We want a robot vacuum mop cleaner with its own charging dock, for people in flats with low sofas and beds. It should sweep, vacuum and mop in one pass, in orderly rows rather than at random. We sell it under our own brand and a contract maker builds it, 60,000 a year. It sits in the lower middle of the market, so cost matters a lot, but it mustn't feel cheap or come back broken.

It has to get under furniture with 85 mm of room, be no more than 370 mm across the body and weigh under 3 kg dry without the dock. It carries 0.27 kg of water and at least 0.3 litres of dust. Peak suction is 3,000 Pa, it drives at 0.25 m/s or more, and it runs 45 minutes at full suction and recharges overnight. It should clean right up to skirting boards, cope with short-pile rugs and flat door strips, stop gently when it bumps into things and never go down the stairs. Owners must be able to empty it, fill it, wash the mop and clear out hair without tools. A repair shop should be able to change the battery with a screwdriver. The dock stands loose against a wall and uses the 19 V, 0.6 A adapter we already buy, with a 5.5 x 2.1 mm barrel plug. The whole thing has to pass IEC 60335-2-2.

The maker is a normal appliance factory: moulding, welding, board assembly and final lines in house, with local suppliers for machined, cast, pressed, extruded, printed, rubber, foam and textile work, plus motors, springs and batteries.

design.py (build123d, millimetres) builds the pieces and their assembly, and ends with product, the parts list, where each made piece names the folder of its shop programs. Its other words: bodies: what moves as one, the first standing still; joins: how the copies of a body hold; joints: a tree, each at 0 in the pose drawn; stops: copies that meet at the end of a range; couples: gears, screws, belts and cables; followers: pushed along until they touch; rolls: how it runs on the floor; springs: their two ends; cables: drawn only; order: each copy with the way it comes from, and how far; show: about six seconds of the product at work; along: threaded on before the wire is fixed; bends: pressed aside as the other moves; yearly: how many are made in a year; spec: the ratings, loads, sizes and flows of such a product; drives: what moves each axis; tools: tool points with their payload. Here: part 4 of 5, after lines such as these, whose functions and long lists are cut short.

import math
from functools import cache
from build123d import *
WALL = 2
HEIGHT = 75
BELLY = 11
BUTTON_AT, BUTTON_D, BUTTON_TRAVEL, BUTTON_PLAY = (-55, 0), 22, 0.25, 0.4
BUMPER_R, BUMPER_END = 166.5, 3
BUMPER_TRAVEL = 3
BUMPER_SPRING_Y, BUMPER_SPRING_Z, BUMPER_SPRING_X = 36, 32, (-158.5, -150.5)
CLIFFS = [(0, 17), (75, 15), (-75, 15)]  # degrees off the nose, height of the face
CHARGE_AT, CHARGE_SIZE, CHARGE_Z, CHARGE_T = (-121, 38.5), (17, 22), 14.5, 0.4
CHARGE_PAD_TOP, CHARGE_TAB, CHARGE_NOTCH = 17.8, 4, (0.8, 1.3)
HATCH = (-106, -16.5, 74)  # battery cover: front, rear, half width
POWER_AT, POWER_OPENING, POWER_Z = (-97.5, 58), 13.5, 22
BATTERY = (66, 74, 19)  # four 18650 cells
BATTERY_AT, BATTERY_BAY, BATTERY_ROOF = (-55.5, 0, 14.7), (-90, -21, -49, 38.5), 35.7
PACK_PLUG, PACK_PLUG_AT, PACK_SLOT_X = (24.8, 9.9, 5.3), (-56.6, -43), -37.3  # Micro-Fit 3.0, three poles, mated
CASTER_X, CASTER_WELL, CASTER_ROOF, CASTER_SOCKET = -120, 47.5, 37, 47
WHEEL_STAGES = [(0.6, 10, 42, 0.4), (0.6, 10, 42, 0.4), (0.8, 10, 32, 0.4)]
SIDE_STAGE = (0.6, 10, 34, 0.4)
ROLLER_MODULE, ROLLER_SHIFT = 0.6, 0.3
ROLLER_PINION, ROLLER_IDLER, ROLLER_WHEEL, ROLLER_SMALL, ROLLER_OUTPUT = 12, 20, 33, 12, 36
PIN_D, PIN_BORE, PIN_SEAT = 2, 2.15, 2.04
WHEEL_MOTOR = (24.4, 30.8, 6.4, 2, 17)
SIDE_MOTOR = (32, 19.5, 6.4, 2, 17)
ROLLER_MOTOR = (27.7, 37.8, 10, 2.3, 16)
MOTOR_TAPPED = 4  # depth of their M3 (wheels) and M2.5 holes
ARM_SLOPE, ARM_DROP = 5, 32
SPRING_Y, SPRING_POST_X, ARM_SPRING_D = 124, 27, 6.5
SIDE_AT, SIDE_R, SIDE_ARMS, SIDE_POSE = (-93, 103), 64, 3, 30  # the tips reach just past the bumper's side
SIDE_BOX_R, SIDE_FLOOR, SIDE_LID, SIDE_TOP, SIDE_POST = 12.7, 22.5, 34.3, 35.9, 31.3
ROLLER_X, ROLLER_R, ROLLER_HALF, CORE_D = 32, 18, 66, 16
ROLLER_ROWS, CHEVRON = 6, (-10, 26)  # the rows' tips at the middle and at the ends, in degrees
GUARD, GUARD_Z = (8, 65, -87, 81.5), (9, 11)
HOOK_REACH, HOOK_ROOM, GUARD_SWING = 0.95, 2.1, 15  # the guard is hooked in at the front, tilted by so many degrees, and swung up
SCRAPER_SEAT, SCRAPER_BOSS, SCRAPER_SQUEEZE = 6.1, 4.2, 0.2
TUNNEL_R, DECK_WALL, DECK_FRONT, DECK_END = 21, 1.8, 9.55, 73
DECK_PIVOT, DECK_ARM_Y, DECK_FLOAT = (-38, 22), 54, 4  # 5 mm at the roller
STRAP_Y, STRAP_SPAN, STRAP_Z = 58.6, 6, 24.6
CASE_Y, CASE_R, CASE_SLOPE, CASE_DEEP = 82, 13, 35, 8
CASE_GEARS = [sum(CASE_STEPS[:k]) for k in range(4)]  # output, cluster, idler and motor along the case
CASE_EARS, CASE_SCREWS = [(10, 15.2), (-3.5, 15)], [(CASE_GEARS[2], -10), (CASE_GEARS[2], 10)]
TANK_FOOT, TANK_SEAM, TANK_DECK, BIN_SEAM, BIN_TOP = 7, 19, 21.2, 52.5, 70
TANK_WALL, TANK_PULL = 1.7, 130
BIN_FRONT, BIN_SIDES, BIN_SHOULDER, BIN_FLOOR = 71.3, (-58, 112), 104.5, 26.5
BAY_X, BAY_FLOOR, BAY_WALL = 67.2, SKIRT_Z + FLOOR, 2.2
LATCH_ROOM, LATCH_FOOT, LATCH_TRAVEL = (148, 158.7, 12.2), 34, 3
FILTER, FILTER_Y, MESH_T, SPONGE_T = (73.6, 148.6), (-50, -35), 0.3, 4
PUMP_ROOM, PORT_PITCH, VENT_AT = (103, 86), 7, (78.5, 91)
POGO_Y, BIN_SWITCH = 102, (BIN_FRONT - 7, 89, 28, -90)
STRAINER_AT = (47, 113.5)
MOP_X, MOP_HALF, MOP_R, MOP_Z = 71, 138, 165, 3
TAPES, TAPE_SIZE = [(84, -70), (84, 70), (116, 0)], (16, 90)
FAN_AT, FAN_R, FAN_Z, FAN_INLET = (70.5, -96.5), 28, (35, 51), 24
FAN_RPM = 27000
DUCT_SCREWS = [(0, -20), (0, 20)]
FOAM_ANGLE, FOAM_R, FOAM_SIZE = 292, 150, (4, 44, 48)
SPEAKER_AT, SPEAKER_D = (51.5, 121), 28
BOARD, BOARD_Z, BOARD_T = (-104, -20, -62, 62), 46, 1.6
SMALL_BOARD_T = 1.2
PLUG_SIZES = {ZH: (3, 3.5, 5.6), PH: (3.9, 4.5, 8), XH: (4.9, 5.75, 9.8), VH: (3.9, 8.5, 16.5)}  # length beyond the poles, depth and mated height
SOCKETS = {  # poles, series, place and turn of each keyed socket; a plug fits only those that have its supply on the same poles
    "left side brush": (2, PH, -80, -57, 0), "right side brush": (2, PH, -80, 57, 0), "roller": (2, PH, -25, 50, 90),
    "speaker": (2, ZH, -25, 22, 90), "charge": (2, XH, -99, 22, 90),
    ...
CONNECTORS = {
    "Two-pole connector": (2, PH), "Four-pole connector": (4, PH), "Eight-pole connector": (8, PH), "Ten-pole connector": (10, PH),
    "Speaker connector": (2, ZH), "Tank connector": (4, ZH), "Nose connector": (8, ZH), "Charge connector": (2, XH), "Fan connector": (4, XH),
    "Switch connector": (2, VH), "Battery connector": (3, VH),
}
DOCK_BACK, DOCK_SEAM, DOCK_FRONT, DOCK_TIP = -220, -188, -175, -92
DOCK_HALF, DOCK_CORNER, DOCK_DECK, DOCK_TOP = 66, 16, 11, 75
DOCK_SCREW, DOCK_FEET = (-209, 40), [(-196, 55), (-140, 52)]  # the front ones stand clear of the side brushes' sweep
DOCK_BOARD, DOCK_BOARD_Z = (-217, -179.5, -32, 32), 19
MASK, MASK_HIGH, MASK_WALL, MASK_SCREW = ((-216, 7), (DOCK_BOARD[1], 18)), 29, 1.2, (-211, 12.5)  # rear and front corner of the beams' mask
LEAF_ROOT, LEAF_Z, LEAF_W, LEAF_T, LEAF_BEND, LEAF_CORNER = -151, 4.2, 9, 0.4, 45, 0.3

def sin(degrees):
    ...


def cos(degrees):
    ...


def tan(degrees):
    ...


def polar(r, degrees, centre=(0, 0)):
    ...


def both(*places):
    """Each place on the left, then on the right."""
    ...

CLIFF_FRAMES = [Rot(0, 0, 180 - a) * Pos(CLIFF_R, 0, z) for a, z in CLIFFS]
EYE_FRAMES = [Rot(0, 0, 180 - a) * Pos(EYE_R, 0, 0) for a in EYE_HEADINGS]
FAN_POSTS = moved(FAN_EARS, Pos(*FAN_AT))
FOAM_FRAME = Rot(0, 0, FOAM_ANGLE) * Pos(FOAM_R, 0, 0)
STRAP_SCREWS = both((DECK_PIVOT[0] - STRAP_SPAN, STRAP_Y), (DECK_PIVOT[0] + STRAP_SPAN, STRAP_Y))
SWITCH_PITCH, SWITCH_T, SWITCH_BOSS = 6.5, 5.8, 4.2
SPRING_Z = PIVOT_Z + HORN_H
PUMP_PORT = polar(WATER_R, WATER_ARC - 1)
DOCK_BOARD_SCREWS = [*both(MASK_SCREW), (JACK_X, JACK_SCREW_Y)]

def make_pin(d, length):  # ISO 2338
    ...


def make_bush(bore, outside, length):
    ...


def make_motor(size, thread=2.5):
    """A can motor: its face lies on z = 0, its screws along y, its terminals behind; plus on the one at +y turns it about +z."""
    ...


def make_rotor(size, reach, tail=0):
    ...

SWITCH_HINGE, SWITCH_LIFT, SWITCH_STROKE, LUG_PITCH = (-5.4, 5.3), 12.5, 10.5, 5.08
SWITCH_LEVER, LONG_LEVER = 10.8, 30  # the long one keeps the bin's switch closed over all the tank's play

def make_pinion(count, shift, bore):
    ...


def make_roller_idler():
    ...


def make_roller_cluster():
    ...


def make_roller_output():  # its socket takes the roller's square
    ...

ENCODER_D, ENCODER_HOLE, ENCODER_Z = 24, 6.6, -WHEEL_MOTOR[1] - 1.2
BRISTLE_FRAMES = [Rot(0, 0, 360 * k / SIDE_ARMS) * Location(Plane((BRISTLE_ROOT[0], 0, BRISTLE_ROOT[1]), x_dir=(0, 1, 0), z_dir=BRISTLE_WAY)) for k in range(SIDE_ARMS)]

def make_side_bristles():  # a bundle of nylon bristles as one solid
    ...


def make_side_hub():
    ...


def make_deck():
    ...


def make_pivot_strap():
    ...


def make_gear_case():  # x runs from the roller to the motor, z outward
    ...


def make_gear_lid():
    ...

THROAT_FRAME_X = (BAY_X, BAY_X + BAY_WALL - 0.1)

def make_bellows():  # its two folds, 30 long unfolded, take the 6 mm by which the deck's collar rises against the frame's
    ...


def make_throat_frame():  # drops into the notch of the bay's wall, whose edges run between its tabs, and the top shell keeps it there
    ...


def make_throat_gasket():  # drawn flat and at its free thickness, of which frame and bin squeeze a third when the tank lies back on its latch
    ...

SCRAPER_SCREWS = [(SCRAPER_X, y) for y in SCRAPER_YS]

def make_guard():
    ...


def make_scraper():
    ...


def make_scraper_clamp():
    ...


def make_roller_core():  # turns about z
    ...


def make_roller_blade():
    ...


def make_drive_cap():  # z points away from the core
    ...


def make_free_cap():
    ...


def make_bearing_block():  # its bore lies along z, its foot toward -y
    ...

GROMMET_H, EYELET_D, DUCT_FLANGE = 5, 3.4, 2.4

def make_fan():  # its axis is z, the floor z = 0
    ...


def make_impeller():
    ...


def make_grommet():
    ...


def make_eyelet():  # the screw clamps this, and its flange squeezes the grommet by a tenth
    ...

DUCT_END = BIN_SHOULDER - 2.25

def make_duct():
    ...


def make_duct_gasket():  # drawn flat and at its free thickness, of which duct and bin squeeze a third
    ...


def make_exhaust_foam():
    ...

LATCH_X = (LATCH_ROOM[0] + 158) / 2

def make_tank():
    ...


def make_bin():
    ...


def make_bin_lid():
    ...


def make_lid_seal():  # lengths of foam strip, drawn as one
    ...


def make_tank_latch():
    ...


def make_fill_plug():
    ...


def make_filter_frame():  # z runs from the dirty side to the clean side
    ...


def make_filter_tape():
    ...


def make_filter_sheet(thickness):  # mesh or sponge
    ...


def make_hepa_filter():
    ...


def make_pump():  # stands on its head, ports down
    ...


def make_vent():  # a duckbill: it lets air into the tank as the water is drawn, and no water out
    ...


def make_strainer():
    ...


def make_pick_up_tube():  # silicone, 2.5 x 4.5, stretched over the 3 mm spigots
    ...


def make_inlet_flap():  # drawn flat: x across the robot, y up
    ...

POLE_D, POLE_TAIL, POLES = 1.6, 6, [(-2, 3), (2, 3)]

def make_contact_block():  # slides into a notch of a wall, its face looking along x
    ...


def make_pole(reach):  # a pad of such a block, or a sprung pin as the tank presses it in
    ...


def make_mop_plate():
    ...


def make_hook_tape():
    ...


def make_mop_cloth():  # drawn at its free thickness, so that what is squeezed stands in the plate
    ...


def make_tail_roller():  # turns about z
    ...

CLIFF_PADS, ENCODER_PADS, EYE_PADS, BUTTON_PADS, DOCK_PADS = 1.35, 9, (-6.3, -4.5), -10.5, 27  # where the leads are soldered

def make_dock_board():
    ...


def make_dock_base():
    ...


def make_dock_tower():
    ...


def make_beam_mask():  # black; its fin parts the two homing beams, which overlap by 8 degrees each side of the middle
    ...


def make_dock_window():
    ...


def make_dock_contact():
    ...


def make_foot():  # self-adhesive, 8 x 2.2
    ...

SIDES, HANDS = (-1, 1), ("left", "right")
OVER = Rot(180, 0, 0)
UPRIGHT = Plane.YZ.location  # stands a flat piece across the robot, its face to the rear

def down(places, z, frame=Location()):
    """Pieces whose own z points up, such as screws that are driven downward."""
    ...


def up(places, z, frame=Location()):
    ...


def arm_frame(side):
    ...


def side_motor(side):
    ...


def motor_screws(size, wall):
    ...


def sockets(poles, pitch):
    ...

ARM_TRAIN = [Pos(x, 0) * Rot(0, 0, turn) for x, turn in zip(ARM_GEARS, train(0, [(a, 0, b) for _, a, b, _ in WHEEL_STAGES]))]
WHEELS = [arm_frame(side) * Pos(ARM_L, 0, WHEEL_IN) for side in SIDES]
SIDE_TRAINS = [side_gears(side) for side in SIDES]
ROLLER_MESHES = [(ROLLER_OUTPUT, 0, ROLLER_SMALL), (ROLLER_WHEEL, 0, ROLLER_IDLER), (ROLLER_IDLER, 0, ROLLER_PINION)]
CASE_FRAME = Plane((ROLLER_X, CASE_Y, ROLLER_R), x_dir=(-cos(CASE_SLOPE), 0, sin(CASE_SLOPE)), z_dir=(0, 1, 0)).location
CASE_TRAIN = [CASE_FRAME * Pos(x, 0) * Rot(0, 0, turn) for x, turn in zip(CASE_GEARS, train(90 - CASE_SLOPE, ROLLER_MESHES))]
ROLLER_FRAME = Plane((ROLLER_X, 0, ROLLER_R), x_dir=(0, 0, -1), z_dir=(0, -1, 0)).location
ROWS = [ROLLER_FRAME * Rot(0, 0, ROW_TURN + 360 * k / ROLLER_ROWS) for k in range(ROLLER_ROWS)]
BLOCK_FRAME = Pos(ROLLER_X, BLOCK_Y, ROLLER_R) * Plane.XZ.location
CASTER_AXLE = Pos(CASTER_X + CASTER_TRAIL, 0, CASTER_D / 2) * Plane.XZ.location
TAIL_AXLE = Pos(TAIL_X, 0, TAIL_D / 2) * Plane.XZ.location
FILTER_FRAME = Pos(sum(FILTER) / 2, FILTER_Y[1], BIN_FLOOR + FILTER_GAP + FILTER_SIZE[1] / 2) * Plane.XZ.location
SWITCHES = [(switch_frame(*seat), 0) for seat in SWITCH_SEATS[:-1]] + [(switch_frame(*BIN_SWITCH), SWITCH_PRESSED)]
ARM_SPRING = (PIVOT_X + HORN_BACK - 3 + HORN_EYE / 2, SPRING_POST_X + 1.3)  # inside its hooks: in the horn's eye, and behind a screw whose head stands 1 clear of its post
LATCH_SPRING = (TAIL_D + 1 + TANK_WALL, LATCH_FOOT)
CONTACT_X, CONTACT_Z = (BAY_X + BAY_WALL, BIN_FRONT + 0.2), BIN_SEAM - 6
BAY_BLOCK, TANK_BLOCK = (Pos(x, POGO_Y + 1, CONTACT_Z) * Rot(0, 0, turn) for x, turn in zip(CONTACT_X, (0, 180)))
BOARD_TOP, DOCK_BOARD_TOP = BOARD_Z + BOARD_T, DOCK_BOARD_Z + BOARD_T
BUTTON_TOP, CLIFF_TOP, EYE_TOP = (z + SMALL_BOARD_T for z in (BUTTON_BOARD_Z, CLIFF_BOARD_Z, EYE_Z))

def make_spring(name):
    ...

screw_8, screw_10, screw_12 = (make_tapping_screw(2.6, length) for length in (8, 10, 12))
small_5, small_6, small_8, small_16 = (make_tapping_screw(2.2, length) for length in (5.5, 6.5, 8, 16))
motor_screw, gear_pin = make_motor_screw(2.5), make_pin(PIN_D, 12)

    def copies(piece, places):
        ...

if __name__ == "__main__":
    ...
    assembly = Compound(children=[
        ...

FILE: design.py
        *copies(make_side_hub(), [gears[0] for gears in SIDE_TRAINS]),  # Side brush hub
        *copies(make_side_bristles(), [gears[0] * f for gears in SIDE_TRAINS for f in BRISTLE_FRAMES]),  # Side bristles

        Location() * make_deck(),  # Brush deck-1
        *copies(make_pivot_strap(), down(both((DECK_PIVOT[0], STRAP_Y)), STRAP_Z)),  # Pivot strap
        *copies(screw_8, down(STRAP_SCREWS, STRAP_Z + WALL)),  # Strap screw
        Location() * make_bellows(),  # Bellows-1
        Location() * make_throat_frame(),  # Throat frame-1
        Pos(THROAT_FRAME_X[1], 0) * UPRIGHT * make_throat_gasket(),  # Throat gasket-1
        CASE_FRAME * make_gear_case(),  # Gear case-1
        CASE_FRAME * make_gear_lid(),  # Gear lid-1
        *copies(small_6, down(CASE_SCREWS, CASE_DEEP + 1.5, CASE_FRAME)),  # Gear lid screw
        *copies(small_16, down(CASE_EARS, CASE_DEEP + 1.5, CASE_FRAME)),  # Gear case screw
        CASE_FRAME * Pos(CASE_GEARS[3], 0) * make_motor(ROLLER_MOTOR),  # Roller motor-1
        CASE_FRAME * Pos(CASE_GEARS[3], 0) * make_rotor(ROLLER_MOTOR, 7.5),  # Roller rotor-1
        *copies(motor_screw, [CASE_FRAME * Pos(CASE_GEARS[3], 0) * place for place in motor_screws(ROLLER_MOTOR, 1.5)]),  # Roller motor screw
        CASE_TRAIN[3] * Pos(0, 0, 4.2) * make_pinion(ROLLER_PINION, ROLLER_SHIFT, ROLLER_MOTOR[3]),  # Roller pinion-1
        CASE_TRAIN[2] * Pos(0, 0, 4.75) * make_roller_idler(),  # Roller idler-1
        CASE_TRAIN[1] * Pos(0, 0, 7.8) * OVER * make_roller_cluster(),  # Roller cluster gear-1
        CASE_TRAIN[0] * Pos(0, 0, 1.8) * make_roller_output(),  # Roller output gear-1
        *copies(make_pin(PIN_D, 10), [gear * Pos(0, 0, 0.5) for gear in CASE_TRAIN[1:3]]),  # Roller gear pin
        CASE_TRAIN[0] * Pos(0, 0, 4.5) * make_pin(PIN_D, 6),  # Output pin-1
        ROLLER_FRAME * make_roller_core(),  # Roller core-1
        *copies(make_roller_blade(), ROWS),  # Roller blade
        ROLLER_FRAME * OVER * Pos(0, 0, ROLLER_HALF) * make_drive_cap(),  # Drive cap-1
        ROLLER_FRAME * Pos(0, 0, ROLLER_HALF) * make_free_cap(),  # Free cap-1
        ROLLER_FRAME * Pos(0, 0, ROLLER_HALF - 1) * make_pin(3, 14),  # Roller pin-1
        BLOCK_FRAME * make_bearing_block(),  # Bearing block-1
        BLOCK_FRAME * make_bush(3, 6, 4),  # Roller bush-1
        Location() * make_guard(),  # Guard-1
        Location() * make_scraper(),  # Scraper-1
        Location() * make_scraper_clamp(),  # Scraper clamp-1
        *copies(small_5, up(SCRAPER_SCREWS, SCRAPER_SEAT - 1)),  # Scraper screw

        Pos(*FAN_AT) * make_fan(),  # Fan-1
        Pos(*FAN_AT) * make_impeller(),  # Impeller-1
        *copies(make_grommet(), down(FAN_POSTS, FAN_Z[0] - 1)),  # Fan grommet
        *copies(make_eyelet(), down(FAN_POSTS, FAN_Z[0] - 1)),  # Fan eyelet
        *copies(screw_12, down(FAN_POSTS, FAN_Z[0] - 1 + GROMMET_H)),  # Fan screw
        Location() * make_duct(),  # Duct-1
        *copies(motor_screw, down(DUCT_SCREWS, FAN_Z[1] + DUCT_FLANGE, Pos(*FAN_AT))),  # Duct screw
        Pos(DUCT_END - 0.7, 0) * UPRIGHT * make_duct_gasket(),  # Duct gasket-1
        FOAM_FRAME * Pos(0, 0, BAY_FLOOR + FOAM_SIZE[2] / 2) * UPRIGHT * make_exhaust_foam(),  # Exhaust foam-1

        Location() * make_tank(),  # Tank-1
        Location() * make_bin(),  # Bin-1
        Location() * make_bin_lid(),  # Bin lid-1
        Location() * make_lid_seal(),  # Lid seal-1
        Location() * make_tank_latch(),  # Tank latch-1
        Pos(LATCH_X, 0, LATCH_SPRING[0]) * make_spring("latch"),  # Latch spring-1
        Location() * make_fill_plug(),  # Fill plug-1
        Pos(BIN_FRONT + 2.1, 0) * UPRIGHT * make_inlet_flap(),  # Inlet flap-1
        FILTER_FRAME * make_filter_frame(),  # Filter frame-1
        FILTER_FRAME * make_filter_tape(),  # Filter seal-1
        FILTER_FRAME * Pos(0, 0, 1.4) * make_filter_sheet(MESH_T),  # Filter mesh-1
        FILTER_FRAME * Pos(0, 0, 1.4 + MESH_T) * make_filter_sheet(SPONGE_T),  # Filter sponge-1
        FILTER_FRAME * Pos(0, 0, 1.4 + MESH_T + SPONGE_T) * make_hepa_filter(),  # HEPA filter-1
        Pos(*PUMP_PORT, BIN_FLOOR) * make_pump(),  # Pump-1
        Pos(*VENT_AT, BIN_FLOOR) * make_vent(),  # Tank vent-1
        Pos(*STRAINER_AT, TANK_FOOT + TANK_WALL) * make_strainer(),  # Strainer-1
        Location() * make_pick_up_tube(),  # Pick-up tube-1
        TANK_BLOCK * make_contact_block(),  # Tank contacts-1
        *copies(make_pole(0), [TANK_BLOCK * Pos(0, *at) for at in POLES]),  # Tank pad
        Location() * make_mop_plate(),  # Mop plate-1
        *copies(make_hook_tape(), down(TAPES, MOP_Z)),  # Hook tape
        Location() * make_mop_cloth(),  # Mop cloth-1
        TAIL_AXLE * make_tail_roller(),  # Rear roller-1
        TAIL_AXLE * Pos(0, 0, -13) * make_pin(PIN_D, 26),  # Rear roller pin-1

        Location() * make_dock_base(),  # Dock base-1
        Location() * make_dock_tower(),  # Dock tower-1
        Location() * make_dock_window(),  # Dock window-1
        *copies(screw_10, up(both(DOCK_SCREW), DOCK_TOP - 14)),  # Dock screw
        Pos(0, 0, DOCK_BOARD_Z) * make_dock_board(),  # Dock board-1
        Pos(0, 0, DOCK_BOARD_TOP) * make_beam_mask(),  # Beam mask-1
        *copies(screw_8, down(DOCK_BOARD_SCREWS[:2], DOCK_BOARD_TOP + MASK_WALL) + down(DOCK_BOARD_SCREWS[2:], DOCK_BOARD_TOP)),  # Dock board screw

        *copies(make_dock_contact(), down(both((0, CHARGE_AT[1])), 0)),  # Dock contact
        *copies(small_5, up(both((LEAF_ROOT, CHARGE_AT[1])), LEAF_Z)),  # Dock contact screw
        *copies(make_foot(), down(both(*DOCK_FEET), 2.2)),  # Dock foot
    ])


# ---------------------------------------------------------------- the product

WHITE, PALE, GREY, BLACK, TEAL = "#f3f3f1 plastic", "#dcdcda plastic", "#8e8e8c plastic", "black plastic", "#13a5b8 plastic"
SMOKED, TINTED = "#565b6e clear", "#151515 plastic"


def made(folder, material, finish, **more):
    return {"folder": folder, "material": material, "finish": finish, **more}


def bought(name, finish, material, grams, **more):
    return {"bought": name, "finish": finish, "material": material, "grams": grams, **more}


def tapped(places, mouth, floor, d=2.5):
    return [{"male": False, "d": d, "pitch": {2.5: 0.45, 3: 0.5}[d], "from": [*p, mouth], "to": [*p, floor]} for p in places]


def motor_pieces(where, name, size, grams, thread=2.5):
    name, holes = f"{name}, knurled shaft", tapped(both((0, size[4] / 2)), 0, -MOTOR_TAPPED, thread)
    return {f"{where} motor": bought(name, "zinc steel", "steel", grams[0], threads=holes), f"{where} rotor": bought(name, "steel", "steel", grams[1])}


def n(name, *numbers):
    return [f"{name}-{k}" for k in numbers or (1,)]


def each(name, count, hand=0):
    """All the copies of a piece that one side has."""
    return n(name, *range(hand * count + 1, (hand + 1) * count + 1))


def point(place, *at):
    return [round(c, 3) for c in (place * Pos(*at or (0, 0, 0))).position]


def way(place, *direction):
    return [round(b - a, 4) for a, b in zip(place.position, (place * Pos(*direction)).position)]


SCREWS = {
    "TAPPING 2.6x8": ["Battery cover", "Wheel cover", "Main board", "Shell", "Strap", "Dock board"],
    "TAPPING 2.6x10": ["Dock"],
    "TAPPING 2.6x12": ["Spring", "Side gearbox", "Fan"],
    "TAPPING 2x10": ["Switch"],
    "TAPPING 2.2x5.5": ["Scraper", "Dock contact"],
    "TAPPING 2.2x6.5": ["Button board", "Gear lid"],
    "TAPPING 2.2x8": ["Bumper", "Arm", "Infrared board"],
    "TAPPING 2.2x16": ["Gear case"],
    "ISO7045 M3x5": ["Wheel motor"],
    "ISO7045 M2.5x5": ["Side motor", "Roller motor", "Duct"],
}
MICROSWITCH = "lever microswitch 12.8 x 6.5 x 5.8, 1 A 30 V, with solder lugs"
LONG_MICROSWITCH = f"{MICROSWITCH} and a {LONG_LEVER} mm lever"
TACT = "tactile switch 6 x 6 x 5, surface mount, 1.6 N"
POWER_SWITCH = "latching push-button switch, 12 mm, 6 A 24 V"
SPRING_PINS, PAD_BLOCK = "two-pole spring-pin connector, 4 mm pitch, 1 A", "two-pole contact pad block, 4 mm pitch, 1 A"
BLOWER = f"brushless suction motor with centrifugal impeller, 56 mm, 14.4 V 25 W, {FAN_RPM} rpm, 3000 Pa, with ball bearings, driver and speed signal"

PIECES = {
    "Chassis": made("chassis", "ABS", WHITE),
    "Battery cover": made("battery_cover", "ABS", WHITE),
    "Left wheel cover": made("wheel_cover_left", "ABS", WHITE),
    "Right wheel cover": made("wheel_cover_right", "ABS", WHITE),
    "Cliff window": made("cliff_window", "PC", TINTED),
    "Cliff baffle": made("cliff_baffle", "ABS", BLACK),
    "Infrared hood": made("eye_hood", "ABS", BLACK),
    "Charging plate": made("charging_plate", "brass C260", "nickel", set=True),
    "Top shell": made("top_shell", "ABS", WHITE),
    "Top plate": made("top_plate", "ABS", WHITE),
    "Button": made("button", "PC", "clear"),
    "Bumper": made("bumper", "ABS", WHITE),
    "Bumper window": made("bumper_window", "PC", TINTED),
    "Rub strip": made("rub_strip", "rubber NR", "black rubber"),
    "Bumper retainer": made("bumper_retainer", "ABS", WHITE),
    "Bumper spring": made("bumper_spring", "stainless steel 304", "stainless steel"),
    "Left arm case": made("arm_case_left", "PA6-GF30", BLACK),
    "Right arm case": made("arm_case_right", "PA6-GF30", BLACK),
    "Left arm lid": made("arm_lid_left", "PA6-GF30", BLACK),
    "Right arm lid": made("arm_lid_right", "PA6-GF30", PALE),
    "Wheel pinion": made("pinion", "brass C360", "brass"),
    "First gear": made("first_gear", "PA6", PALE),
    "Second gear": made("second_gear", "acetal (POM)", PALE),
    "Axle gear": made("axle_gear", "PA6", PALE),
    "Axle": made("axle", "cold-heading steel C10C", "zinc steel"),
    "Wheel hub": made("wheel_hub", "ABS", GREY),
    "Tyre": made("tyre", "TPE", "black rubber"),
    "Arm spring": made("arm_spring", "stainless steel 304", "stainless steel"),
    "Caster fork": made("caster_fork", "acetal (POM)", GREY),
    "Caster stem": made("caster_stem", "cold-heading steel C10C", "zinc steel"),
    "Caster roller": made("caster_roller", "acetal (POM)", BLACK),
    "Left side gearbox": made("side_box_left", "acetal (POM)", BLACK),
    "Right side gearbox": made("side_box_right", "acetal (POM)", BLACK),
    "Left side lid": made("side_lid_left", "ABS", BLACK),
    "Right side lid": made("side_lid_right", "ABS", BLACK),
    "Side pinion": made("pinion", "brass C360", "brass"),
    "Side gear": made("side_gear", "acetal (POM)", PALE),
    "Side output gear": made("side_output", "PA6", BLACK),
    "Side brush hub": made("side_hub", "TPU", TEAL),
    "Brush deck": made("deck", "ABS", GREY),
    "Pivot strap": made("pivot_strap", "acetal (POM)", PALE),
    "Bellows": made("bellows", "rubber NR", "black rubber"),
    "Throat frame": made("throat_frame", "ABS", GREY),
    "Throat gasket": made("throat_gasket", "foam", "black foam"),
    "Gear case": made("gear_case", "acetal (POM)", WHITE),
    "Gear lid": made("gear_lid", "ABS", WHITE),
    "Roller pinion": made("roller_pinion", "brass C360", "brass"),
    "Roller idler": made("roller_idler", "PA6", PALE),
    "Roller cluster gear": made("roller_cluster", "acetal (POM)", PALE),
    "Roller output gear": made("roller_output", "PA6", PALE),
    "Roller core": made("roller_core", "ABS", GREY),
    "Roller blade": made("roller_blade", "TPE", TEAL),
    "Drive cap": made("drive_cap", "acetal (POM)", GREY),
    "Free cap": made("free_cap", "acetal (POM)", GREY),
    "Bearing block": made("bearing_block", "ABS", GREY),
    "Guard": made("guard", "ABS", TEAL),
    "Scraper": made("scraper", "TPE", "black rubber"),
    "Scraper clamp": made("scraper_clamp", "ABS", TEAL),
    "Fan grommet": made("grommet", "silicone", "black rubber"),
    "Duct": made("duct", "ABS", BLACK),
    "Duct gasket": made("duct_gasket", "foam", "black foam"),
    "Exhaust foam": made("exhaust_foam", "foam", "black foam"),
    "Battery pad": made("battery_pad", "foam", "black foam"),
    "Tank": made("tank", "PC", SMOKED),
    "Bin": made("bin", "PC", SMOKED),
    "Bin lid": made("bin_lid", "PC", SMOKED),
    "Tank latch": made("tank_latch", "acetal (POM)", GREY),
    "Latch spring": made("latch_spring", "stainless steel 304", "stainless steel"),
    "Fill plug": made("fill_plug", "silicone", TEAL),
    "Inlet flap": made("inlet_flap", "rubber NR", "black rubber"),
    "Filter frame": made("filter_frame", "ABS", GREY),
    "Filter mesh": made("filter_mesh", "fabric", "white fabric"),
    "Filter sponge": made("filter_sponge", "foam", "black foam"),
    "Mop plate": made("mop_plate", "ABS", GREY),
    "Mop cloth": made("mop_cloth", "fabric", "#6f6f6f fabric"),
    "Rear roller": made("tail_roller", "acetal (POM)", BLACK),
    "Dock base": made("dock_base", "ABS", WHITE),
    "Dock tower": made("dock_tower", "ABS", WHITE),
    "Dock window": made("dock_window", "PC", TINTED),
    "Beam mask": made("beam_mask", "ABS", BLACK),
    "Dock contact": made("dock_contact", "phosphor bronze", "nickel", flexible=True),
    **{f"{name} board": made(folder, "FR4", "green plastic") for name, folder in (
        ("Main", "main_board"), ("Cliff", "cliff_board"), ("Infrared", "eye_board"), ("Encoder", "encoder_board"), ("Button", "button_board"), ("Dock", "dock_board"))},

    **{f"{use} screw": {"bought": size} for size, uses in SCREWS.items() for use in uses},
    "Arm pin": {"bought": "ISO2338 2x12"},
    "Side pin": {"bought": "ISO2338 2x12"},
    "Roller gear pin": {"bought": "ISO2338 2x10"},
    "Output pin": {"bought": "ISO2338 2x6"},
    "Roller pin": {"bought": "ISO2338 3x14"},
    "Caster pin": {"bought": "ISO2338 3x28"},
    "Rear roller pin": {"bought": "ISO2338 2x26"},
    "Caster clip": {"bought": "DIN6799 4"},
    "Axle bush": bought("sintered bronze bush 5 x 9 x 5", "bronze", "sintered bronze", 1.5),
    "Roller bush": bought("sintered bronze bush 3 x 6 x 4", "bronze", "sintered bronze", 0.6),
    **motor_pieces("Wheel", "brushed DC can motor RS-370, 12 V 4 W, 5600 rpm, 20 mN m stalled, with rear shaft", WHEEL_MOTOR, (36, 15), 3),
    **motor_pieces("Side", "brushed DC can motor RF-500, 12 V 1.5 W, 6400 rpm, 9 mN m stalled", SIDE_MOTOR, (31, 13)),
    **motor_pieces("Roller", "brushed DC can motor RS-385, 12 V 10 W, 11000 rpm, 55 mN m stalled", ROLLER_MOTOR, (52, 23)),
    "Encoder magnet": bought("ferrite encoder magnet 13 x 2 x 2.5, 8 poles", "dark grey", "ferrite", 1.5),
    "Fan": bought(BLOWER, BLACK, "PBT-GF30", 78, threads=tapped(DUCT_SCREWS, FAN_Z[1], FAN_Z[1] - 3)),
    "Impeller": bought(BLOWER, BLACK, "PBT-GF30", 22),
    "Pump": bought("miniature diaphragm water pump 5 V 0.5 W with check valves, 3 mm ports", WHITE, "PA6", 14),
    "Tank vent": bought("silicone duckbill valve 4 mm, opens at 0.5 kPa", "red rubber", "silicone", 0.05),
    "Fan eyelet": bought("flanged brass eyelet 2.7 x 3.4 x 5", "brass", "brass", 0.25),
    "Lid seal": bought("self-adhesive closed-cell foam sealing strip 1.6 x 1.5", "dark grey foam", "foam", 0.3),
    "Filter seal": bought("self-adhesive closed-cell foam sealing tape 6 x 2", "black foam", "foam", 0.4),
    "Strainer": bought("felt pick-up strainer 10 mm with 3 mm spigot", WHITE, "PP", 0.6),
    "Pick-up tube": bought("silicone tube 2.5 x 4.5", "clear", "silicone", 0.7, tube=4.5),
    "HEPA filter": bought("pleated HEPA filter element 70 x 36 x 9, with a sealed edge", "white paper", "paper", 6),
    "Hook tape": bought("self-adhesive hook tape 16 x 90", BLACK, "PA6", 0.6),
    "Side bristles": bought("bundle of nylon bristles 0.15 x 44", BLACK, "PA6", 0.11, flexible=True),
    "Battery": bought("lithium-ion pack 4S 18650, 14.4 V 2600 mAh, with protection board, balancer and thermistor", "#2b5fb0 plastic", "lithium-ion", 200),
    "Loudspeaker": bought("mylar-cone speaker, 28 mm round, 8 ohm 1 W", BLACK, "steel", 5.2),
    "Microswitch": bought(MICROSWITCH, BLACK, "PBT-GF30", 0.45),
    "Switch lever": bought(MICROSWITCH, "stainless steel", "stainless steel", 0.1),
    "Bin microswitch": bought(LONG_MICROSWITCH, BLACK, "PBT-GF30", 0.45),
    "Bin switch lever": bought(LONG_MICROSWITCH, "stainless steel", "stainless steel", 0.25),
    "Tactile switch": bought(TACT, BLACK, "PA6", 0.2),
    "Tactile plunger": bought(TACT, BLACK, "PA6", 0.05),
    "Power switch": bought(POWER_SWITCH, BLACK, "PA6", 3, threads=[{"male": True, "d": 12, "pitch": 0.75, "from": [0, 0, 0], "to": [0, 0, 13]}]),
    "Power switch nut": bought("panel nut M12 x 0.75", "nickel", "brass", 0.9, threads=[{"male": False, "d": 12, "pitch": 0.75, "from": [0, 0, 0], "to": [0, 0, 2]}]),
    "Power key": bought(POWER_SWITCH, "dark grey plastic", "PA6", 0.6),
    "Bay contacts": bought(SPRING_PINS, BLACK, "PA6", 0.2),
    "Bay pin": bought(SPRING_PINS, "brass", "brass", 0.13),
    "Tank contacts": bought(PAD_BLOCK, BLACK, "PA6", 0.2),
    "Tank pad": bought(PAD_BLOCK, "brass", "brass", 0.1),
    "Lead sleeve": bought("PVC sleeving 3.3 x 4.1, cut to 5", BLACK, "PVC", 0.03),
    "Two-pole connector": bought("JST PH 2-pole keyed socket with plug, 2 A", WHITE, "PA6", 0.2),
    "Four-pole connector": bought("JST PH 4-pole keyed socket with plug, 2 A", WHITE, "PA6", 0.35),
    "Eight-pole connector": bought("JST PH 8-pole keyed socket with plug, 2 A", WHITE, "PA6", 0.65),
    "Ten-pole connector": bought("JST PH 10-pole keyed socket with plug, 2 A", WHITE, "PA6", 0.8),
    "Speaker connector": bought("JST ZH 2-pole keyed socket with plug, 1 A", WHITE, "PA6", 0.1),
    "Tank connector": bought("JST ZH 4-pole keyed socket with plug, 1 A", WHITE, "PA6", 0.15),
    "Nose connector": bought("JST ZH 8-pole keyed socket with plug, 1 A", WHITE, "PA6", 0.3),
    "Charge connector": bought("JST XH 2-pole keyed socket with plug, 3 A", WHITE, "PA6", 0.4),
    "Fan connector": bought("JST XH 4-pole keyed socket with plug, 3 A", WHITE, "PA6", 0.7),
    "Switch connector": bought("JST VH 2-pole keyed socket with plug, 10 A", WHITE, "PA6", 1),
    "Battery connector": bought("JST VH 3-pole keyed socket with plug, 10 A", WHITE, "PA6", 1.5),
    "Pack connector": bought("Micro-Fit 3.0 3-pole wire-to-wire socket with latching plug, 5 A", BLACK, "PA6", 1.4),
    "Dock foot": bought("self-adhesive rubber foot 8 x 2.2, 1 kg", "black rubber", "rubber", 0.1),
}

BODIES, JOINS, JOINTS, STOPS, COUPLES, FOLLOWERS, SPRINGS, DRIVES = {"chassis": n("Chassis")}, [], [], [], [], [], [], []
X, Y, Z = [1, 0, 0], [0, 1, 0], [0, 0, 1]
BACK, FRONT, RIGHT, LEFT, ABOVE, BELOW = X, [-1, 0, 0], Y, [0, -1, 0], Z, [0, 0, -1]


def join(how, pieces, to):
    JOINS.extend([piece, to, how] for piece in pieces)


def joint(name, kind, on, copies, at, axis, **more):
    """A body of these copies, and the joint of the same name that carries it."""
    BODIES[name] = copies
    JOINTS.append({"name": name, "type": kind, "on": on, "moves": name, "at": list(at), "axis": list(axis), **more})


def stop(name, at, a, b):
    STOPS.append({"joint": name, "at": at, "between": [a, b]})


def geared(on, axis, first, *others):
    """A spur train behind a driven joint. Each row: joint, copies with the gear first, place, and the ratio to the row before."""
    for (drive, driving, *_), (name, copies, place, ratio) in zip((first, *others), others):
        joint(name, "hinge", on, copies, point(place), axis)
        COUPLES.append({"follows": name, "drive": drive, "ratio": -ratio, "between": [copies[0], driving[0]]})


def spring(copy, a, start, b, end):
    SPRINGS.append({"copy": copy, "from": [a, list(start)], "to": [b, list(end)]})


PLUGS = [copy for name, kind in CONNECTORS.items() for copy in each(name, len(sockets(*kind)))]

# the chassis and what is fixed to it
join("stake", each("Charging plate", 2), "Chassis-1")  # its two tabs are folded over
join("glue", each("Cliff window", 3) + n("Battery pad") + n("Pack connector") + n("Loudspeaker") + n("Bay contacts"), "Chassis-1")
JOINS += [[board, window, "glue"] for board, window in zip(each("Cliff board", 3), each("Cliff window", 3))]
join("solder", PLUGS, "Main board-1")
join("solder", n("Tactile switch"), "Button board-1")
join("glue", n("Top plate"), "Top shell-1")  # with double-sided tape
join("glue", n("Duct gasket"), "Duct-1")
joint("power key", "slide", "chassis", n("Power key"), (*POWER_AT, POWER_Z), Z, range=[0, 2])
# the button lies on the plunger, which the switch's own spring holds up and which stays behind when the button is lifted
joint("button", "slide", "chassis", n("Button") + n("Tactile plunger"), (*BUTTON_AT, HEIGHT), BELOW, range=[-BUTTON_PLAY, BUTTON_TRAVEL])
stop("button", -BUTTON_PLAY, "Button-1", "Top shell-1")
stop("button", BUTTON_TRAVEL, "Tactile plunger-1", "Tactile switch-1")
joint("fan", "hinge", "chassis", n("Impeller"), (*FAN_AT, FAN_Z[0]), ABOVE)
DRIVES.append({"joint": "fan", "by": ["Fan-1", "Impeller-1"], "rated": 0.0067, "peak": 0.0133, "speed": FAN_RPM * 6})

# bumper: struck at one side, it also yaws by half a degree on its two lugs
joint("bumper", "slide", "chassis", n("Bumper") + n("Bumper window") + n("Rub strip") + n("Bumper retainer") + each("Bumper screw", 6), (-BUMPER_R, 0, BUMPER_SPRING_Z), X, range=[0, BUMPER_TRAVEL])
join("glue", n("Bumper window") + n("Rub strip"), "Bumper-1")
for at in (0, BUMPER_TRAVEL):
    stop("bumper", at, "Bumper retainer-1", "Chassis-1")

# wheels and side brushes
for h, (side, hand) in enumerate(zip(SIDES, HANDS)):
    Hand, k, arm, frame = hand.title(), h + 1, f"{hand} arm", arm_frame(side)
    case, lid = f"{Hand} arm case-1", f"{Hand} arm lid-1"
    joint(arm, "hinge", "chassis", [case, lid, *each("Arm screw", 3, h), f"Wheel motor-{k}", *each("Wheel motor screw", 2, h), f"Encoder board-{k}", f"Lead sleeve-{k}", *each("Arm pin", 2, h), *each("Axle bush", 2, h)],
          point(frame), Y, range=[0, ARM_DROP], lifted=True)
    for at in (0, ARM_DROP):
        stop(arm, at, case, "Chassis-1")
    spring(f"Arm spring-{k}", arm, (ARM_SPRING[0], side * SPRING_Y, SPRING_Z), "chassis", (ARM_SPRING[1], side * SPRING_Y, SPRING_Z))
    spring(f"Bumper spring-{k}", "bumper", (BUMPER_SPRING_X[0], side * BUMPER_SPRING_Y, BUMPER_SPRING_Z), "chassis", (BUMPER_SPRING_X[1], side * BUMPER_SPRING_Y, BUMPER_SPRING_Z))
    wheel = [f"{name}-{k}" for name in ("Axle gear", "Axle", "Wheel hub", "Tyre")]
    joint(f"{hand} wheel", "hinge", arm, wheel, point(WHEELS[h]), LEFT)
    ratios = [b / a for _, a, b, _ in WHEEL_STAGES]
    geared(arm, LEFT, (f"{hand} wheel", wheel),
           (f"{hand} second gear", n("Second gear", k), frame * ARM_TRAIN[2], ratios[2]),
           (f"{hand} first gear", n("First gear", k), frame * ARM_TRAIN[1], ratios[1]),
           (f"{hand} wheel rotor", [f"{name}-{k}" for name in ("Wheel pinion", "Wheel rotor", "Encoder magnet")], frame, ratios[0]))
    DRIVES.append({"joint": f"{hand} wheel", "by": [f"Wheel motor-{k}", f"Wheel rotor-{k}"], "rated": 0.1, "peak": 0.4, "speed": 87 * 6})
    join("press", each("Axle bush", 2, h), case)
    join("press", n("Wheel hub", k) + n("Axle gear", k), f"Axle-{k}")
    join("press", n("Wheel pinion", k), f"Wheel rotor-{k}")
    join("glue", n("Encoder magnet", k), f"Wheel rotor-{k}")  # with retaining compound
    join("overmould", n("Tyre", k), f"Wheel hub-{k}")
    join("solder", n("Encoder board", k), f"Wheel motor-{k}")
    join("glue", n("Lead sleeve", k), f"Encoder board-{k}")

    brush, gears, ratio = [f"Side output gear-{k}", f"Side brush hub-{k}", *each("Side bristles", SIDE_ARMS, h)], SIDE_TRAINS[h], SIDE_STAGE[2] / SIDE_STAGE[1]
    joint(f"{hand} side brush", "hinge", "chassis", brush, point(gears[0], 0, 0, SIDE_FLOOR), [0, 0, side])
    geared("chassis", [0, 0, side], (f"{hand} side brush", brush),
           (f"{hand} side second gear", n("Side gear", 2 * h + 1), gears[1] * Pos(0, 0, SIDE_LID), ratio),
           (f"{hand} side first gear", n("Side gear", 2 * h + 2), gears[2] * Pos(0, 0, SIDE_LID), ratio),
           (f"{hand} side rotor", n("Side pinion", k) + n("Side rotor", k), gears[3] * Pos(0, 0, SIDE_LID), ratio))
    DRIVES.append({"joint": f"{hand} side brush", "by": [f"Side motor-{k}", f"Side rotor-{k}"], "rated": 0.03, "peak": 0.15, "speed": 150 * 6})
    join("press", n("Side pinion", k), f"Side rotor-{k}")
    join("press", n("Side brush hub", k), f"Side output gear-{k}")
    JOINS += [[f"Side brush hub-{k}", bundle, "overmould"] for bundle in each("Side bristles", SIDE_ARMS, h)]

# caster
joint("caster", "hinge", "chassis", n("Caster fork") + n("Caster stem") + n("Caster clip") + n("Caster pin"), (CASTER_X, 0, CASTER_ROOF), Z)
joint("caster roller", "hinge", "caster", n("Caster roller"), point(CASTER_AXLE), LEFT)
join("press", n("Caster stem"), "Caster fork-1")
join("snap", n("Caster pin"), "Caster fork-1")

# brush deck and roller
ROLLER = n("Roller output gear") + n("Roller core") + each("Roller blade", ROLLER_ROWS) + n("Drive cap") + n("Free cap") + n("Roller pin")
joint("deck", "hinge", "chassis", [
    *n("Brush deck"), *n("Gear case"), *n("Gear lid"), *each("Gear lid screw", 2), *each("Gear case screw", 2), *n("Roller motor"), *each("Roller motor screw", 2),
    *each("Roller gear pin", 2), *n("Output pin"), *n("Bearing block"), *n("Roller bush"), *n("Guard"), *n("Scraper"), *n("Scraper clamp"), *each("Scraper screw", 4)],
    (DECK_PIVOT[0], 0, DECK_PIVOT[1]), LEFT, range=[0, DECK_FLOAT])
for at in (0, DECK_FLOAT):
    stop("deck", at, "Brush deck-1", "Chassis-1")
joint("roller", "hinge", "deck", ROLLER, point(ROLLER_FRAME), LEFT)
geared("deck", LEFT, ("roller", ROLLER), *[(name, copies, place, a / b) for name, copies, place, (a, _, b) in zip(
    ("roller cluster", "roller idler", "roller rotor"), (n("Roller cluster gear"), n("Roller idler"), n("Roller pinion") + n("Roller rotor")), CASE_TRAIN[1:], ROLLER_MESHES)])
DRIVES.append({"joint": "roller", "by": ["Roller motor-1", "Roller rotor-1"], "rated": 0.04, "peak": 0.25, "speed": 1200 * 6})
join("glue", n("Bellows") + n("Throat gasket"), "Throat frame-1")  # the bellows' front end is stretched over the deck's collar and glued there too: it bends as the deck floats
join("snap", n("Guard"), "Brush deck-1")  # by its two latches
join("press", n("Roller pinion"), "Roller rotor-1")
join("press", n("Drive cap") + n("Free cap"), "Roller core-1")
join("press", n("Roller pin"), "Free cap-1")
join("press", n("Roller bush"), "Bearing block-1")

# tank
joint("tank", "slide", "chassis", [copy for name in (
    "Tank", "Bin", "Bin lid", "Lid seal", "Filter seal", "Tank vent", "Fill plug", "Inlet flap", "Filter frame", "Filter mesh", "Filter sponge", "HEPA filter", "Pump", "Strainer", "Pick-up tube", "Tank contacts",
    "Mop plate", "Mop cloth", "Rear roller pin", "Latch spring") for copy in n(name)] + each("Hook tape", len(TAPES)) + each("Tank pad", 2),
    (LATCH_X, 0, BAY_FLOOR), X, range=[0, TANK_PULL], comes_out=True, after={"latch": LATCH_TRAVEL})
joint("latch", "slide", "tank", n("Tank latch"), (LATCH_X, 0, LATCH_FOOT), BELOW, range=[0, LATCH_TRAVEL])
joint("rear roller", "hinge", "tank", n("Rear roller"), point(TAIL_AXLE), LEFT)
stop("tank", 0, "Bin-1", "Chassis-1")
stop("latch", 0, "Tank latch-1", "Bin-1")
stop("latch", LATCH_TRAVEL, "Tank latch-1", "Tank-1")
spring("Latch spring-1", "tank", (LATCH_X, 0, LATCH_SPRING[0]), "latch", (LATCH_X, 0, LATCH_SPRING[1]))
join("weld", n("Bin"), "Tank-1")  # ultrasonically: the bin lies in a nest, and the horn bears on the tank's flat underside, in line with its wall
join("snap", n("Bin lid"), "Bin-1")
join("press", n("Fill plug"), "Tank-1")
join("glue", n("Pump"), "Bin-1")  # silicone sealant round its ports, after the weld's leak test
join("press", n("Tank vent") + n("Strainer"), "Bin-1")
join("press", n("Strainer") + n("Bin"), "Pick-up tube-1")
join("glue", n("Filter seal"), "Filter frame-1")
join("press", n("HEPA filter"), "Filter frame-1")
join("glue", n("Inlet flap") + n("Lid seal"), "Bin lid-1")
join("glue", n("Tank contacts"), "Bin-1")
join("snap", n("Mop plate"), "Tank-1")
join("snap", n("Rear roller pin"), "Mop plate-1")
join("glue", each("Hook tape", len(TAPES)), "Mop plate-1")
join("sew", each("Hook tape", len(TAPES)), "Mop cloth-1")  # the hooks grip the cloth's loops, and it peels off for washing

# the levers of the microswitches
SWITCH_UNITS = list(zip(each("Microswitch", 4) + n("Bin microswitch"), each("Switch lever", 4) + n("Bin switch lever")))
for name, pusher, (_, lever), (frame, pressed) in zip(
        ("left bump switch", "right bump switch", "left drop switch", "right drop switch", "bin switch"),
        ("Bumper-1", "Bumper-1", "Left arm case-1", "Right arm case-1", "Bin-1"), SWITCH_UNITS, SWITCHES):
    joint(name, "hinge", "chassis", [lever], point(frame, *SWITCH_HINGE, SWITCH_T / 2), way(frame, 0, 0, -1), range=[-pressed, SWITCH_STROKE - pressed])
    FOLLOWERS.append({"joint": name, "between": [lever, pusher], "toward": -1})

# dock
join("glue", n("Dock window"), "Dock tower-1")
join("glue", each("Dock foot", 4), "Dock base-1")
DOCK = [*n("Dock base"), *n("Dock tower"), *n("Dock window"), *each("Dock screw", 2), *n("Dock board"), *n("Beam mask"), *each("Dock board screw", 3), *each("Dock contact", 2),
        *each("Dock contact screw", 2), *each("Dock foot", 4)]
TRIP = 400  # nothing guides the dock: it stays on the floor, against a wall, while the robot backs off it
joint("dock", "slide", "chassis", DOCK, (DOCK_FRONT, 0, DOCK_DECK), FRONT, range=[0, TRIP], loose=True)


def put(copies, source=None, travel=30, **more):
    step = {"put": [copies] if isinstance(copies, str) else copies, **more}
    return step | {"from": list(source), "travel": travel} if source else step


def aside(name, *steps):
    return {"group": name, "steps": list(steps)}


def wheel_module(h):
    k, Hand, out, inward = h + 1, HANDS[h].title(), [0, SIDES[h], 0], [0, -SIDES[h], 0]
    return [
        aside(f"{HANDS[h]} wheel", put(n("Wheel hub", k)), put(n("Tyre", k), inward), put(n("Axle", k), inward, 40)),
        aside(f"{HANDS[h]} wheel module",
              put(f"{Hand} arm case-1"), put(n("Axle bush", 2 * h + 1), inward), put(n("Axle bush", 2 * h + 2), out),
              put(n("Wheel motor", k) + n("Wheel rotor", k), inward, 45), put(each("Wheel motor screw", 2, h), out), put(n("Wheel pinion", k), out),
              put(n("Encoder board", k), inward), put(n("Lead sleeve", k), inward), put(n("Encoder magnet", k), inward), put(each("Arm pin", 2, h), out), put(n("First gear", k), out), put(n("Second gear", k), out),
              put(f"@{HANDS[h]} wheel", inward, 40), put(n("Axle gear", k), out), put(f"{Hand} arm lid-1", out), put(each("Arm screw", 3, h), out)),
        put(f"@{HANDS[h]} wheel module", BELOW, 70), put(f"{Hand} wheel cover-1", BELOW), put(each("Wheel cover screw", 3, h), BELOW),
    ]


def side_drive(h):
    k, Hand = h + 1, HANDS[h].title()
    return [
        aside(f"{HANDS[h]} side motor", put(f"{Hand} side lid-1"), put(n("Side motor", k) + n("Side rotor", k), ABOVE), put(each("Side motor screw", 2, h), BELOW), put(n("Side pinion", k), BELOW)),
        aside(f"{HANDS[h]} side drive", put(f"{Hand} side gearbox-1"), put(n("Side output gear", k), ABOVE), put(each("Side pin", 3, h), ABOVE),
              put(n("Side gear", 2 * h + 1), ABOVE), put(n("Side gear", 2 * h + 2), ABOVE), put(f"@{HANDS[h]} side motor", ABOVE)),
        put(f"@{HANDS[h]} side drive", ABOVE, 60), put(each("Side gearbox screw", 3, h), ABOVE, 50),
    ]


def side_brush(h):
    return [aside(f"{HANDS[h]} side brush", put(n("Side brush hub", h + 1)), put(each("Side bristles", SIDE_ARMS, h), BELOW)), put(f"@{HANDS[h]} side brush", BELOW)]


def cliff_sensor(k):
    return [aside(f"cliff sensor {k}", put(n("Cliff window", k)), put(n("Cliff baffle", k), ABOVE), put(n("Cliff board", k), ABOVE)), put(f"@cliff sensor {k}", ABOVE, 70)]


ORDER = [
    put("Chassis-1"), put(each("Charging plate", 2), BELOW), put(n("Battery pad") + n("Pack connector"), BELOW), put(n("Power switch") + n("Power key"), BELOW, 40), put("Power switch nut-1", ABOVE),
    *[step for k in range(len(CLIFFS)) for step in cliff_sensor(k + 1)],
    aside("caster", put("Caster fork-1"), put("Caster stem-1", BELOW, 45), aside("caster roller", put("Caster roller-1"), put("Caster pin-1", LEFT)), put("@caster roller", BELOW)),
    put("@caster", BELOW, 50), put("Caster clip-1", FRONT, 10),
    *wheel_module(0), *wheel_module(1), put(each("Spring screw", 2), ABOVE), put(each("Arm spring", 2), ABOVE),
    *[put(list(unit), ABOVE, 50) for unit in SWITCH_UNITS], put(each("Switch screw", 5), ABOVE, 50), put(n("Bay contacts") + each("Bay pin", 2), ABOVE),
    *side_drive(0), *side_drive(1),
    aside("roller drive", put("Gear case-1"), put(n("Roller motor") + n("Roller rotor"), LEFT), put(each("Roller motor screw", 2), RIGHT), put("Roller pinion-1", RIGHT),
          put("Roller output gear-1", RIGHT), put(each("Roller gear pin", 2) + n("Output pin"), RIGHT), put("Roller cluster gear-1", RIGHT), put("Roller idler-1", RIGHT),
          put("Gear lid-1", RIGHT), put(each("Gear lid screw", 2), RIGHT)),
    aside("deck", put("Brush deck-1"), put("@roller drive", RIGHT, 50), put(each("Gear case screw", 2), RIGHT), put("Bellows-1", BACK),
          aside("throat", put("Throat frame-1"), put("Throat gasket-1", BACK)), put("@throat", BACK)),
    put("@deck", ABOVE, 70), put(each("Pivot strap", 2), ABOVE, 50), put(each("Strap screw", 4), ABOVE, 50),
    put("Loudspeaker-1", ABOVE, 50), put("Exhaust foam-1", ABOVE, 50),
    aside("fan", put(n("Fan") + n("Impeller")), put(each("Fan grommet", 3), ABOVE), put(each("Fan eyelet", 3), ABOVE), put("Duct-1", ABOVE), put(each("Duct screw", 2), ABOVE), put("Duct gasket-1", BACK)),
    put("@fan", ABOVE, 50), put(each("Fan screw", 3), ABOVE, 40),
    *[put(each(f"Infrared {name}", len(EYE_FRAMES)), ABOVE) for name in ("board", "hood", "board screw")],
    aside("main board", put("Main board-1"), put(PLUGS, ABOVE)), put("@main board", ABOVE), put(each("Main board screw", 4), ABOVE),
    put(each("Bumper spring", 2), FRONT, 15),
    aside("bumper", put("Bumper-1"), put("Bumper window-1", FRONT), put("Rub strip-1", FRONT)), put("@bumper", FRONT, 60),
    put("Bumper retainer-1", BELOW), put(each("Bumper screw", 6), BELOW),
    put("Battery-1", BELOW), put("Battery cover-1", BELOW, turn={"at": [HATCH[1], 0, BELLY], "axis": LEFT, "angle": 18}), put(each("Battery cover screw", 2), BELOW),
    aside("roller", put("Roller core-1"), put(each("Roller blade", ROLLER_ROWS), LEFT, 140), put("Drive cap-1", RIGHT), put("Free cap-1", LEFT),
          put("Roller pin-1", LEFT), aside("block", put("Bearing block-1"), put("Roller bush-1", RIGHT)), put("@block", LEFT)),
    put("@roller", path=[[0, -5 * cos(9), -5 * sin(9)], [0, 0, -40]], turn={"at": [ROLLER_X, 74.5, ROLLER_R], "axis": X, "angle": 9}),
    aside("guard", put("Guard-1"), put("Scraper-1", BELOW), put("Scraper clamp-1", BELOW), put(each("Scraper screw", 4), BELOW)),
    put("@guard", path=[[-HOOK_REACH - 0.35, 0, 0], [0, 0, -30]], turn={"at": [DECK_FRONT, 0, GUARD_Z[1] + 2], "axis": Y, "angle": GUARD_SWING}),
    *side_brush(0), *side_brush(1),
    aside("bin", put("Bin-1"), put("Tank latch-1", BELOW, 55), aside("pick-up", put("Strainer-1"), put("Pick-up tube-1", BACK, 6)), put("@pick-up", BELOW)),
    aside("filter", put("Filter frame-1"), put("Filter seal-1", RIGHT), put("Filter mesh-1", LEFT), put("Filter sponge-1", LEFT), put("HEPA filter-1", LEFT)),
    aside("lid", put("Bin lid-1"), put("Lid seal-1", BELOW), put("Inlet flap-1", BELOW)),
    aside("mop", put("Mop plate-1"), aside("rear roller", put("Rear roller-1"), put("Rear roller pin-1", LEFT)), put("@rear roller", BELOW),
          put(each("Hook tape", len(TAPES)), BELOW), put("Mop cloth-1", BELOW)),
    aside("tank", put("Tank-1"), put("Latch spring-1", ABOVE), put("@bin", ABOVE, 40), put("Fill plug-1", BACK),
          put("Tank vent-1", ABOVE, 40), put("Pump-1", ABOVE, 40), put(n("Tank contacts") + each("Tank pad", 2), ABOVE),
          put("@filter", ABOVE, 50), put("@lid", ABOVE, 40), put("@mop", BELOW)),
    put("@tank", BACK, TANK_PULL),
    aside("top", put("Top shell-1"), put("Top plate-1", ABOVE), put("Button-1", BELOW),
          aside("button board", put("Button board-1"), put(n("Tactile switch") + n("Tactile plunger"), ABOVE)), put("@button board", BELOW), put(each("Button board screw", 2), BELOW)),
    put("@top", ABOVE, 60), put(n("Shell screw", 1, 2, 4, 5), BELOW, 70),
    put(n("Shell screw", 3, 6), BELOW, 70, aside={copy: [TANK_PULL, 0, 0] for body in ("tank", "latch", "rear roller") for copy in BODIES[body]}),  # with the tank drawn out
    aside("dock", put("Dock base-1"), put(each("Dock contact", 2), BELOW), put(each("Dock contact screw", 2), BELOW), put("Dock board-1", ABOVE), put("Beam mask-1", ABOVE), put(each("Dock board screw", 3), ABOVE),
          aside("dock tower", put("Dock tower-1"), put("Dock window-1", BACK)), put("@dock tower", ABOVE, 70), put(each("Dock screw", 2), BELOW, 70), put(each("Dock foot", 4), BELOW)),
    put("@dock", BELOW, 80),
]

RED, DARK = "red rubber", "black rubber"
PAIRS = (RED, "grey rubber")


def cable(d, finish, corners, start="chassis", end="chassis"):
    """A lead from corner to corner; each corner is rounded at 3.4 diameters. Its last stretch lies on the body `end`."""
    corners = [Vector(c) for c in corners]
    ways = [(b - a).normalized() for a, b in zip(corners, corners[1:])]
    points = [(corners[0], ways[0])]
    for corner, a, b in zip(corners[1:], ways, ways[1:]):
        reach = 3.4 * d * tan(a.get_angle(b) / 2)
        points += [(corner - a * reach, a), (corner + b * reach, b)]
    points.append((corners[-1], ways[-1]))
    points = [p for p, before in zip(points, [None, *points]) if not before or (p[0] - before[0]).dot(p[1]) > 0.3 or p is points[-1]]
    bodies = [start] * (len(points) - 3) + [end] * 3
    return {"d": d, "finish": finish, "through": [[body, [round(c, 2) for c in at], [round(c, 3) for c in to]] for body, (at, to) in zip(bodies, points)]}


def out_of(socket, z, shift=0):
    """The first two corners of a lead: at a pole of its plug, so many half pitches off the middle, and above it."""
    _, pitch, x, y, turn = SOCKETS[socket]
    x, y = polar(shift * pitch / 2, turn, (x, y))
    return [(x, y, BOARD_TOP + PLUG_SIZES[pitch][2]), (x, y, z)]


def onto(end, z):
    """The last two corners of a lead that comes down on its terminal."""
    return [(*end[:2], z), tuple(end)]


def terminals(frame, size):
    return [point(frame, 0, s * 0.33 * size[0], -size[1] - 3.4) for s in (-1, 1)]


def twin(d, finishes, socket, corners, end="chassis"):
    """Two leads, or a twisted pair for the supply and one for the signals, side by side from their socket."""
    corners, beside = [Vector(c) for c in corners], Vector(*polar(0.55 * d, SOCKETS[socket][4]))
    ways = [(b - a).normalized() for a, b in zip(corners, corners[1:])]
    shifts = [beside]
    for a, b in zip(ways, [*ways[1:], ways[-1]]):
        shifts.append(beside - a * (beside.dot(a + b) / a.dot(a + b)))
        beside = shifts[-1] - b * shifts[-1].dot(b)
    return [cable(d, finish, [c + shift * s for c, shift in zip(corners, shifts)], end=end) for finish, s in zip(finishes, SIDES)]


def lug(switch, k, reach):
    """On the middle (k = 0) or the common (k = 1) lug of a microswitch."""
    return point(SWITCHES[switch][0], -LUG_PITCH * k, -reach, SWITCH_T / 2)

def looms(h):
    side, hand = SIDES[h], HANDS[h]
    x, y, z = point(arm_frame(side), ENCODER_PADS, 0, ENCODER_Z - SMALL_BOARD_T)
    cliff = point(CLIFF_FRAMES[2 - h], 0, side * CLIFF_PADS, CLIFF_TOP)
    near, far = (point(EYE_FRAMES[2 * h + k], *EYE_PADS, EYE_TOP) for k in range(2))
    charge_z = 64 - 2 * h  # the plates' leads cross: the right plate meets the dock's plus, and goes to pole 1
    leads = [
        *twin(1.5, PAIRS, f"{hand} wheel", [*out_of(f"{hand} wheel", 64, -3), (x, side * 73.5, 64), (x, side * 73.5, z), (x, y, z)], f"{hand} arm"),
        *twin(1.1, PAIRS, f"{hand} cliff", [*out_of(f"{hand} cliff", 62.5), (-58.5, side * 76, 62.5), (-58.5, side * 132.5, 62.5), (-46, side * 132.5, 62.5), *onto(cliff, 62.5)]),
        *twin(1.1, PAIRS, f"{hand} front", [*out_of(f"{hand} front", 62, -6), *onto(near, 62)]),
        *twin(1.1, PAIRS, f"{hand} front", [*out_of(f"{hand} front", 65.5, 2), (-84, side * 70, 65.5), *onto(far, 65.5)]),
        cable(1.2, (DARK, RED)[h], [*out_of("charge", charge_z, -side), *onto((CHARGE_AT[0], side * (CHARGE_AT[1] - 9.3), CHARGE_PAD_TOP + CHARGE_T), charge_z)]),
    ]
    for k, finish in enumerate((RED, DARK)):
        drop, bump, level = lug(2 + h, k, 3.3), lug(h, k, 3.3), 60.5 - 1.1 * k
        leads += [
            cable(1.2, finish, [*out_of(f"{hand} side brush", 63, SIDES[k]), *onto(sorted(terminals(side_motor(side), SIDE_MOTOR))[k], 63)]),
            cable(0.9, finish, [*out_of(f"{hand} wheel", level, 5 + 2 * k), (drop[0] + 4 + 1.5 * k, side * 66, level), (drop[0] + 4 + 1.5 * k, side * 78, level), (drop[0], side * 88, level), *onto((*drop[:2], drop[2] + 0.6), level)]),
            cable(0.9, finish, [*out_of(f"{hand} front", level, 9 - 2 * k), *onto((*bump[:2], bump[2] + 0.6), level)]),
        ]
    return leads


def wire_pairs(k):
    """The minus lead (k = 0) or the plus lead (k = 1) of the roller's motor, the switches, the loudspeaker, the pump and the dock; the motors' plus is pole 1 of their plugs."""
    s, finish = SIDES[k], (DARK, RED)[k]
    x, y, z = terminals(CASE_FRAME * Pos(CASE_GEARS[3], 0), ROLLER_MOTOR)[k]
    pin, under, tail = (CONTACT_X[1] + 6, POGO_Y + 1 - 2 * s, CONTACT_Z + 3), BOARD_Z - 2.9, CONTACT_X[1] + 10
    bin_lug, speaker = lug(4, k, 5), (SPEAKER_AT[0] - 9, SPEAKER_AT[1] + 1.5 * s, BAY_FLOOR + 3.7)
    return [
        cable(1.4, finish, [*out_of("roller", 67 - 4 * k, -s), (x, y - 9, 67 - 4 * k), (x, y - 9, z), (x, y, z)], end="deck"),
        cable(1.5, RED, [*out_of("switch", POWER_LEAD, s), (-12, -36 - 2 * s, POWER_LEAD), (-12, -36 - 2 * s, under), (-50, 5 - 2 * s, under), *onto((POWER_AT[0], POWER_AT[1] - 2.5 * s, POWER_Z + 15.5), under)]),
        cable(0.9, finish, [*out_of("tank", 60.5, 2 + s), (bin_lug[0] - 6, bin_lug[1] - 23, 60.5), (bin_lug[0] - 6, *bin_lug[1:]), bin_lug]),
        cable(0.9, finish, [*out_of("speaker", 67 + k, s), (speaker[0], 60, 67 + k), *onto(speaker, 67 + k)]),
        cable(1, finish, [*out_of("tank", 65, -s - 2), (46 + s, 78, 65), (52, *pin[1:]), (CONTACT_X[0] - 6, *pin[1:])]),
        cable(1, finish, [pin, (tail, *pin[1:]), (tail, pin[1], 63), *onto((PUMP_PORT[0], PUMP_PORT[1] + PORT_PITCH / 2 - 4 * s, BIN_FLOOR + 32.5), 63)], "tank", "tank"),
        cable(1.2, finish, [*onto((DOCK_SEAM, s * DOCK_PADS, DOCK_BOARD_TOP), 25)[::-1], (DOCK_SEAM, s * CHARGE_AT[1], 25), (DOCK_SEAM, s * CHARGE_AT[1], LEAF_Z), (LEAF_ROOT - 5, s * CHARGE_AT[1], LEAF_Z)]),
    ]


def pack_leads(k):
    """Plus (k = -1), thermistor and minus: from the board to the socket in the bay, and from its plug in a loop to the pack."""
    finish, top = (RED, "yellow rubber", DARK)[k + 1], out_of("battery", POWER_LEAD, 2 * k)
    (x, y), z, half = polar(3 * k, 90, PACK_PLUG_AT), BATTERY_ROOF - PACK_PLUG[2] / 2, PACK_PLUG[0] / 2
    return [
        cable(1.6, finish, [*top, (-7.5, top[1][1], POWER_LEAD), (-7.5, top[1][1], 42), (-31, y, 42), (-42, y, z), (x + half, y, z)]),
        cable(1.6, finish, [(x - half, y, z), (-75, y, z), (-75, y, 21.5), (-58 - 5 * k, y, 21.5), (-46 - 9 * k, 0.3 - BATTERY[1] / 2, 21.5)]),
    ]


BUTTON_LEAD, POWER_LEAD, LOOP_Z = BUTTON_TOP + 0.6, 69.7, 59.6
SERVICE_LOOP = [(x, y, LOOP_Z) for x, y in ((-88, 4), (-88, -26), (-36, -26), (-36, 26), (-80, 26))]  # 230 long: the shell lies beside the robot while its lead is plugged in
NOSE_CLIFF = point(CLIFF_FRAMES[0], 0, CLIFF_PADS, CLIFF_TOP)
CABLES = [
    *pack_leads(-1), *pack_leads(0), *pack_leads(1),
    *twin(1.5, PAIRS, "fan", [*out_of("fan", 64), (-5, -24, 64), (20, -50, 64), (*polar(FAN_R + 13, 120, FAN_AT), 45), (*polar(FAN_R, 120, FAN_AT), 45)]),
    *twin(1.1, PAIRS, "nose", [*out_of("nose", 62, -4), *onto((-146.5, -15, 42), 62), *onto(NOSE_CLIFF, 33)]),
    *twin(1.1, PAIRS, "nose", [*out_of("nose", 66.2, 4), *onto(point(EYE_FRAMES[-1], *EYE_PADS, EYE_TOP), 66.2)]),
    *twin(1.1, PAIRS, "button", [*out_of("button", LOOP_Z), *SERVICE_LOOP, (-80, 0, BUTTON_LEAD), (BUTTON_AT[0] + BUTTON_PADS, 0, BUTTON_LEAD)]),
    *looms(0), *looms(1), *wire_pairs(0), *wire_pairs(1),
]

TURNS = 720
product = {
    "name": "Robot vacuum and mop with its charging dock",
    "yearly": 60000,
    "pieces": PIECES,
    "bodies": BODIES,
    "joins": JOINS,
    "joints": JOINTS,
    "stops": STOPS,
    "couples": COUPLES,
    "followers": FOLLOWERS,
    "springs": SPRINGS,
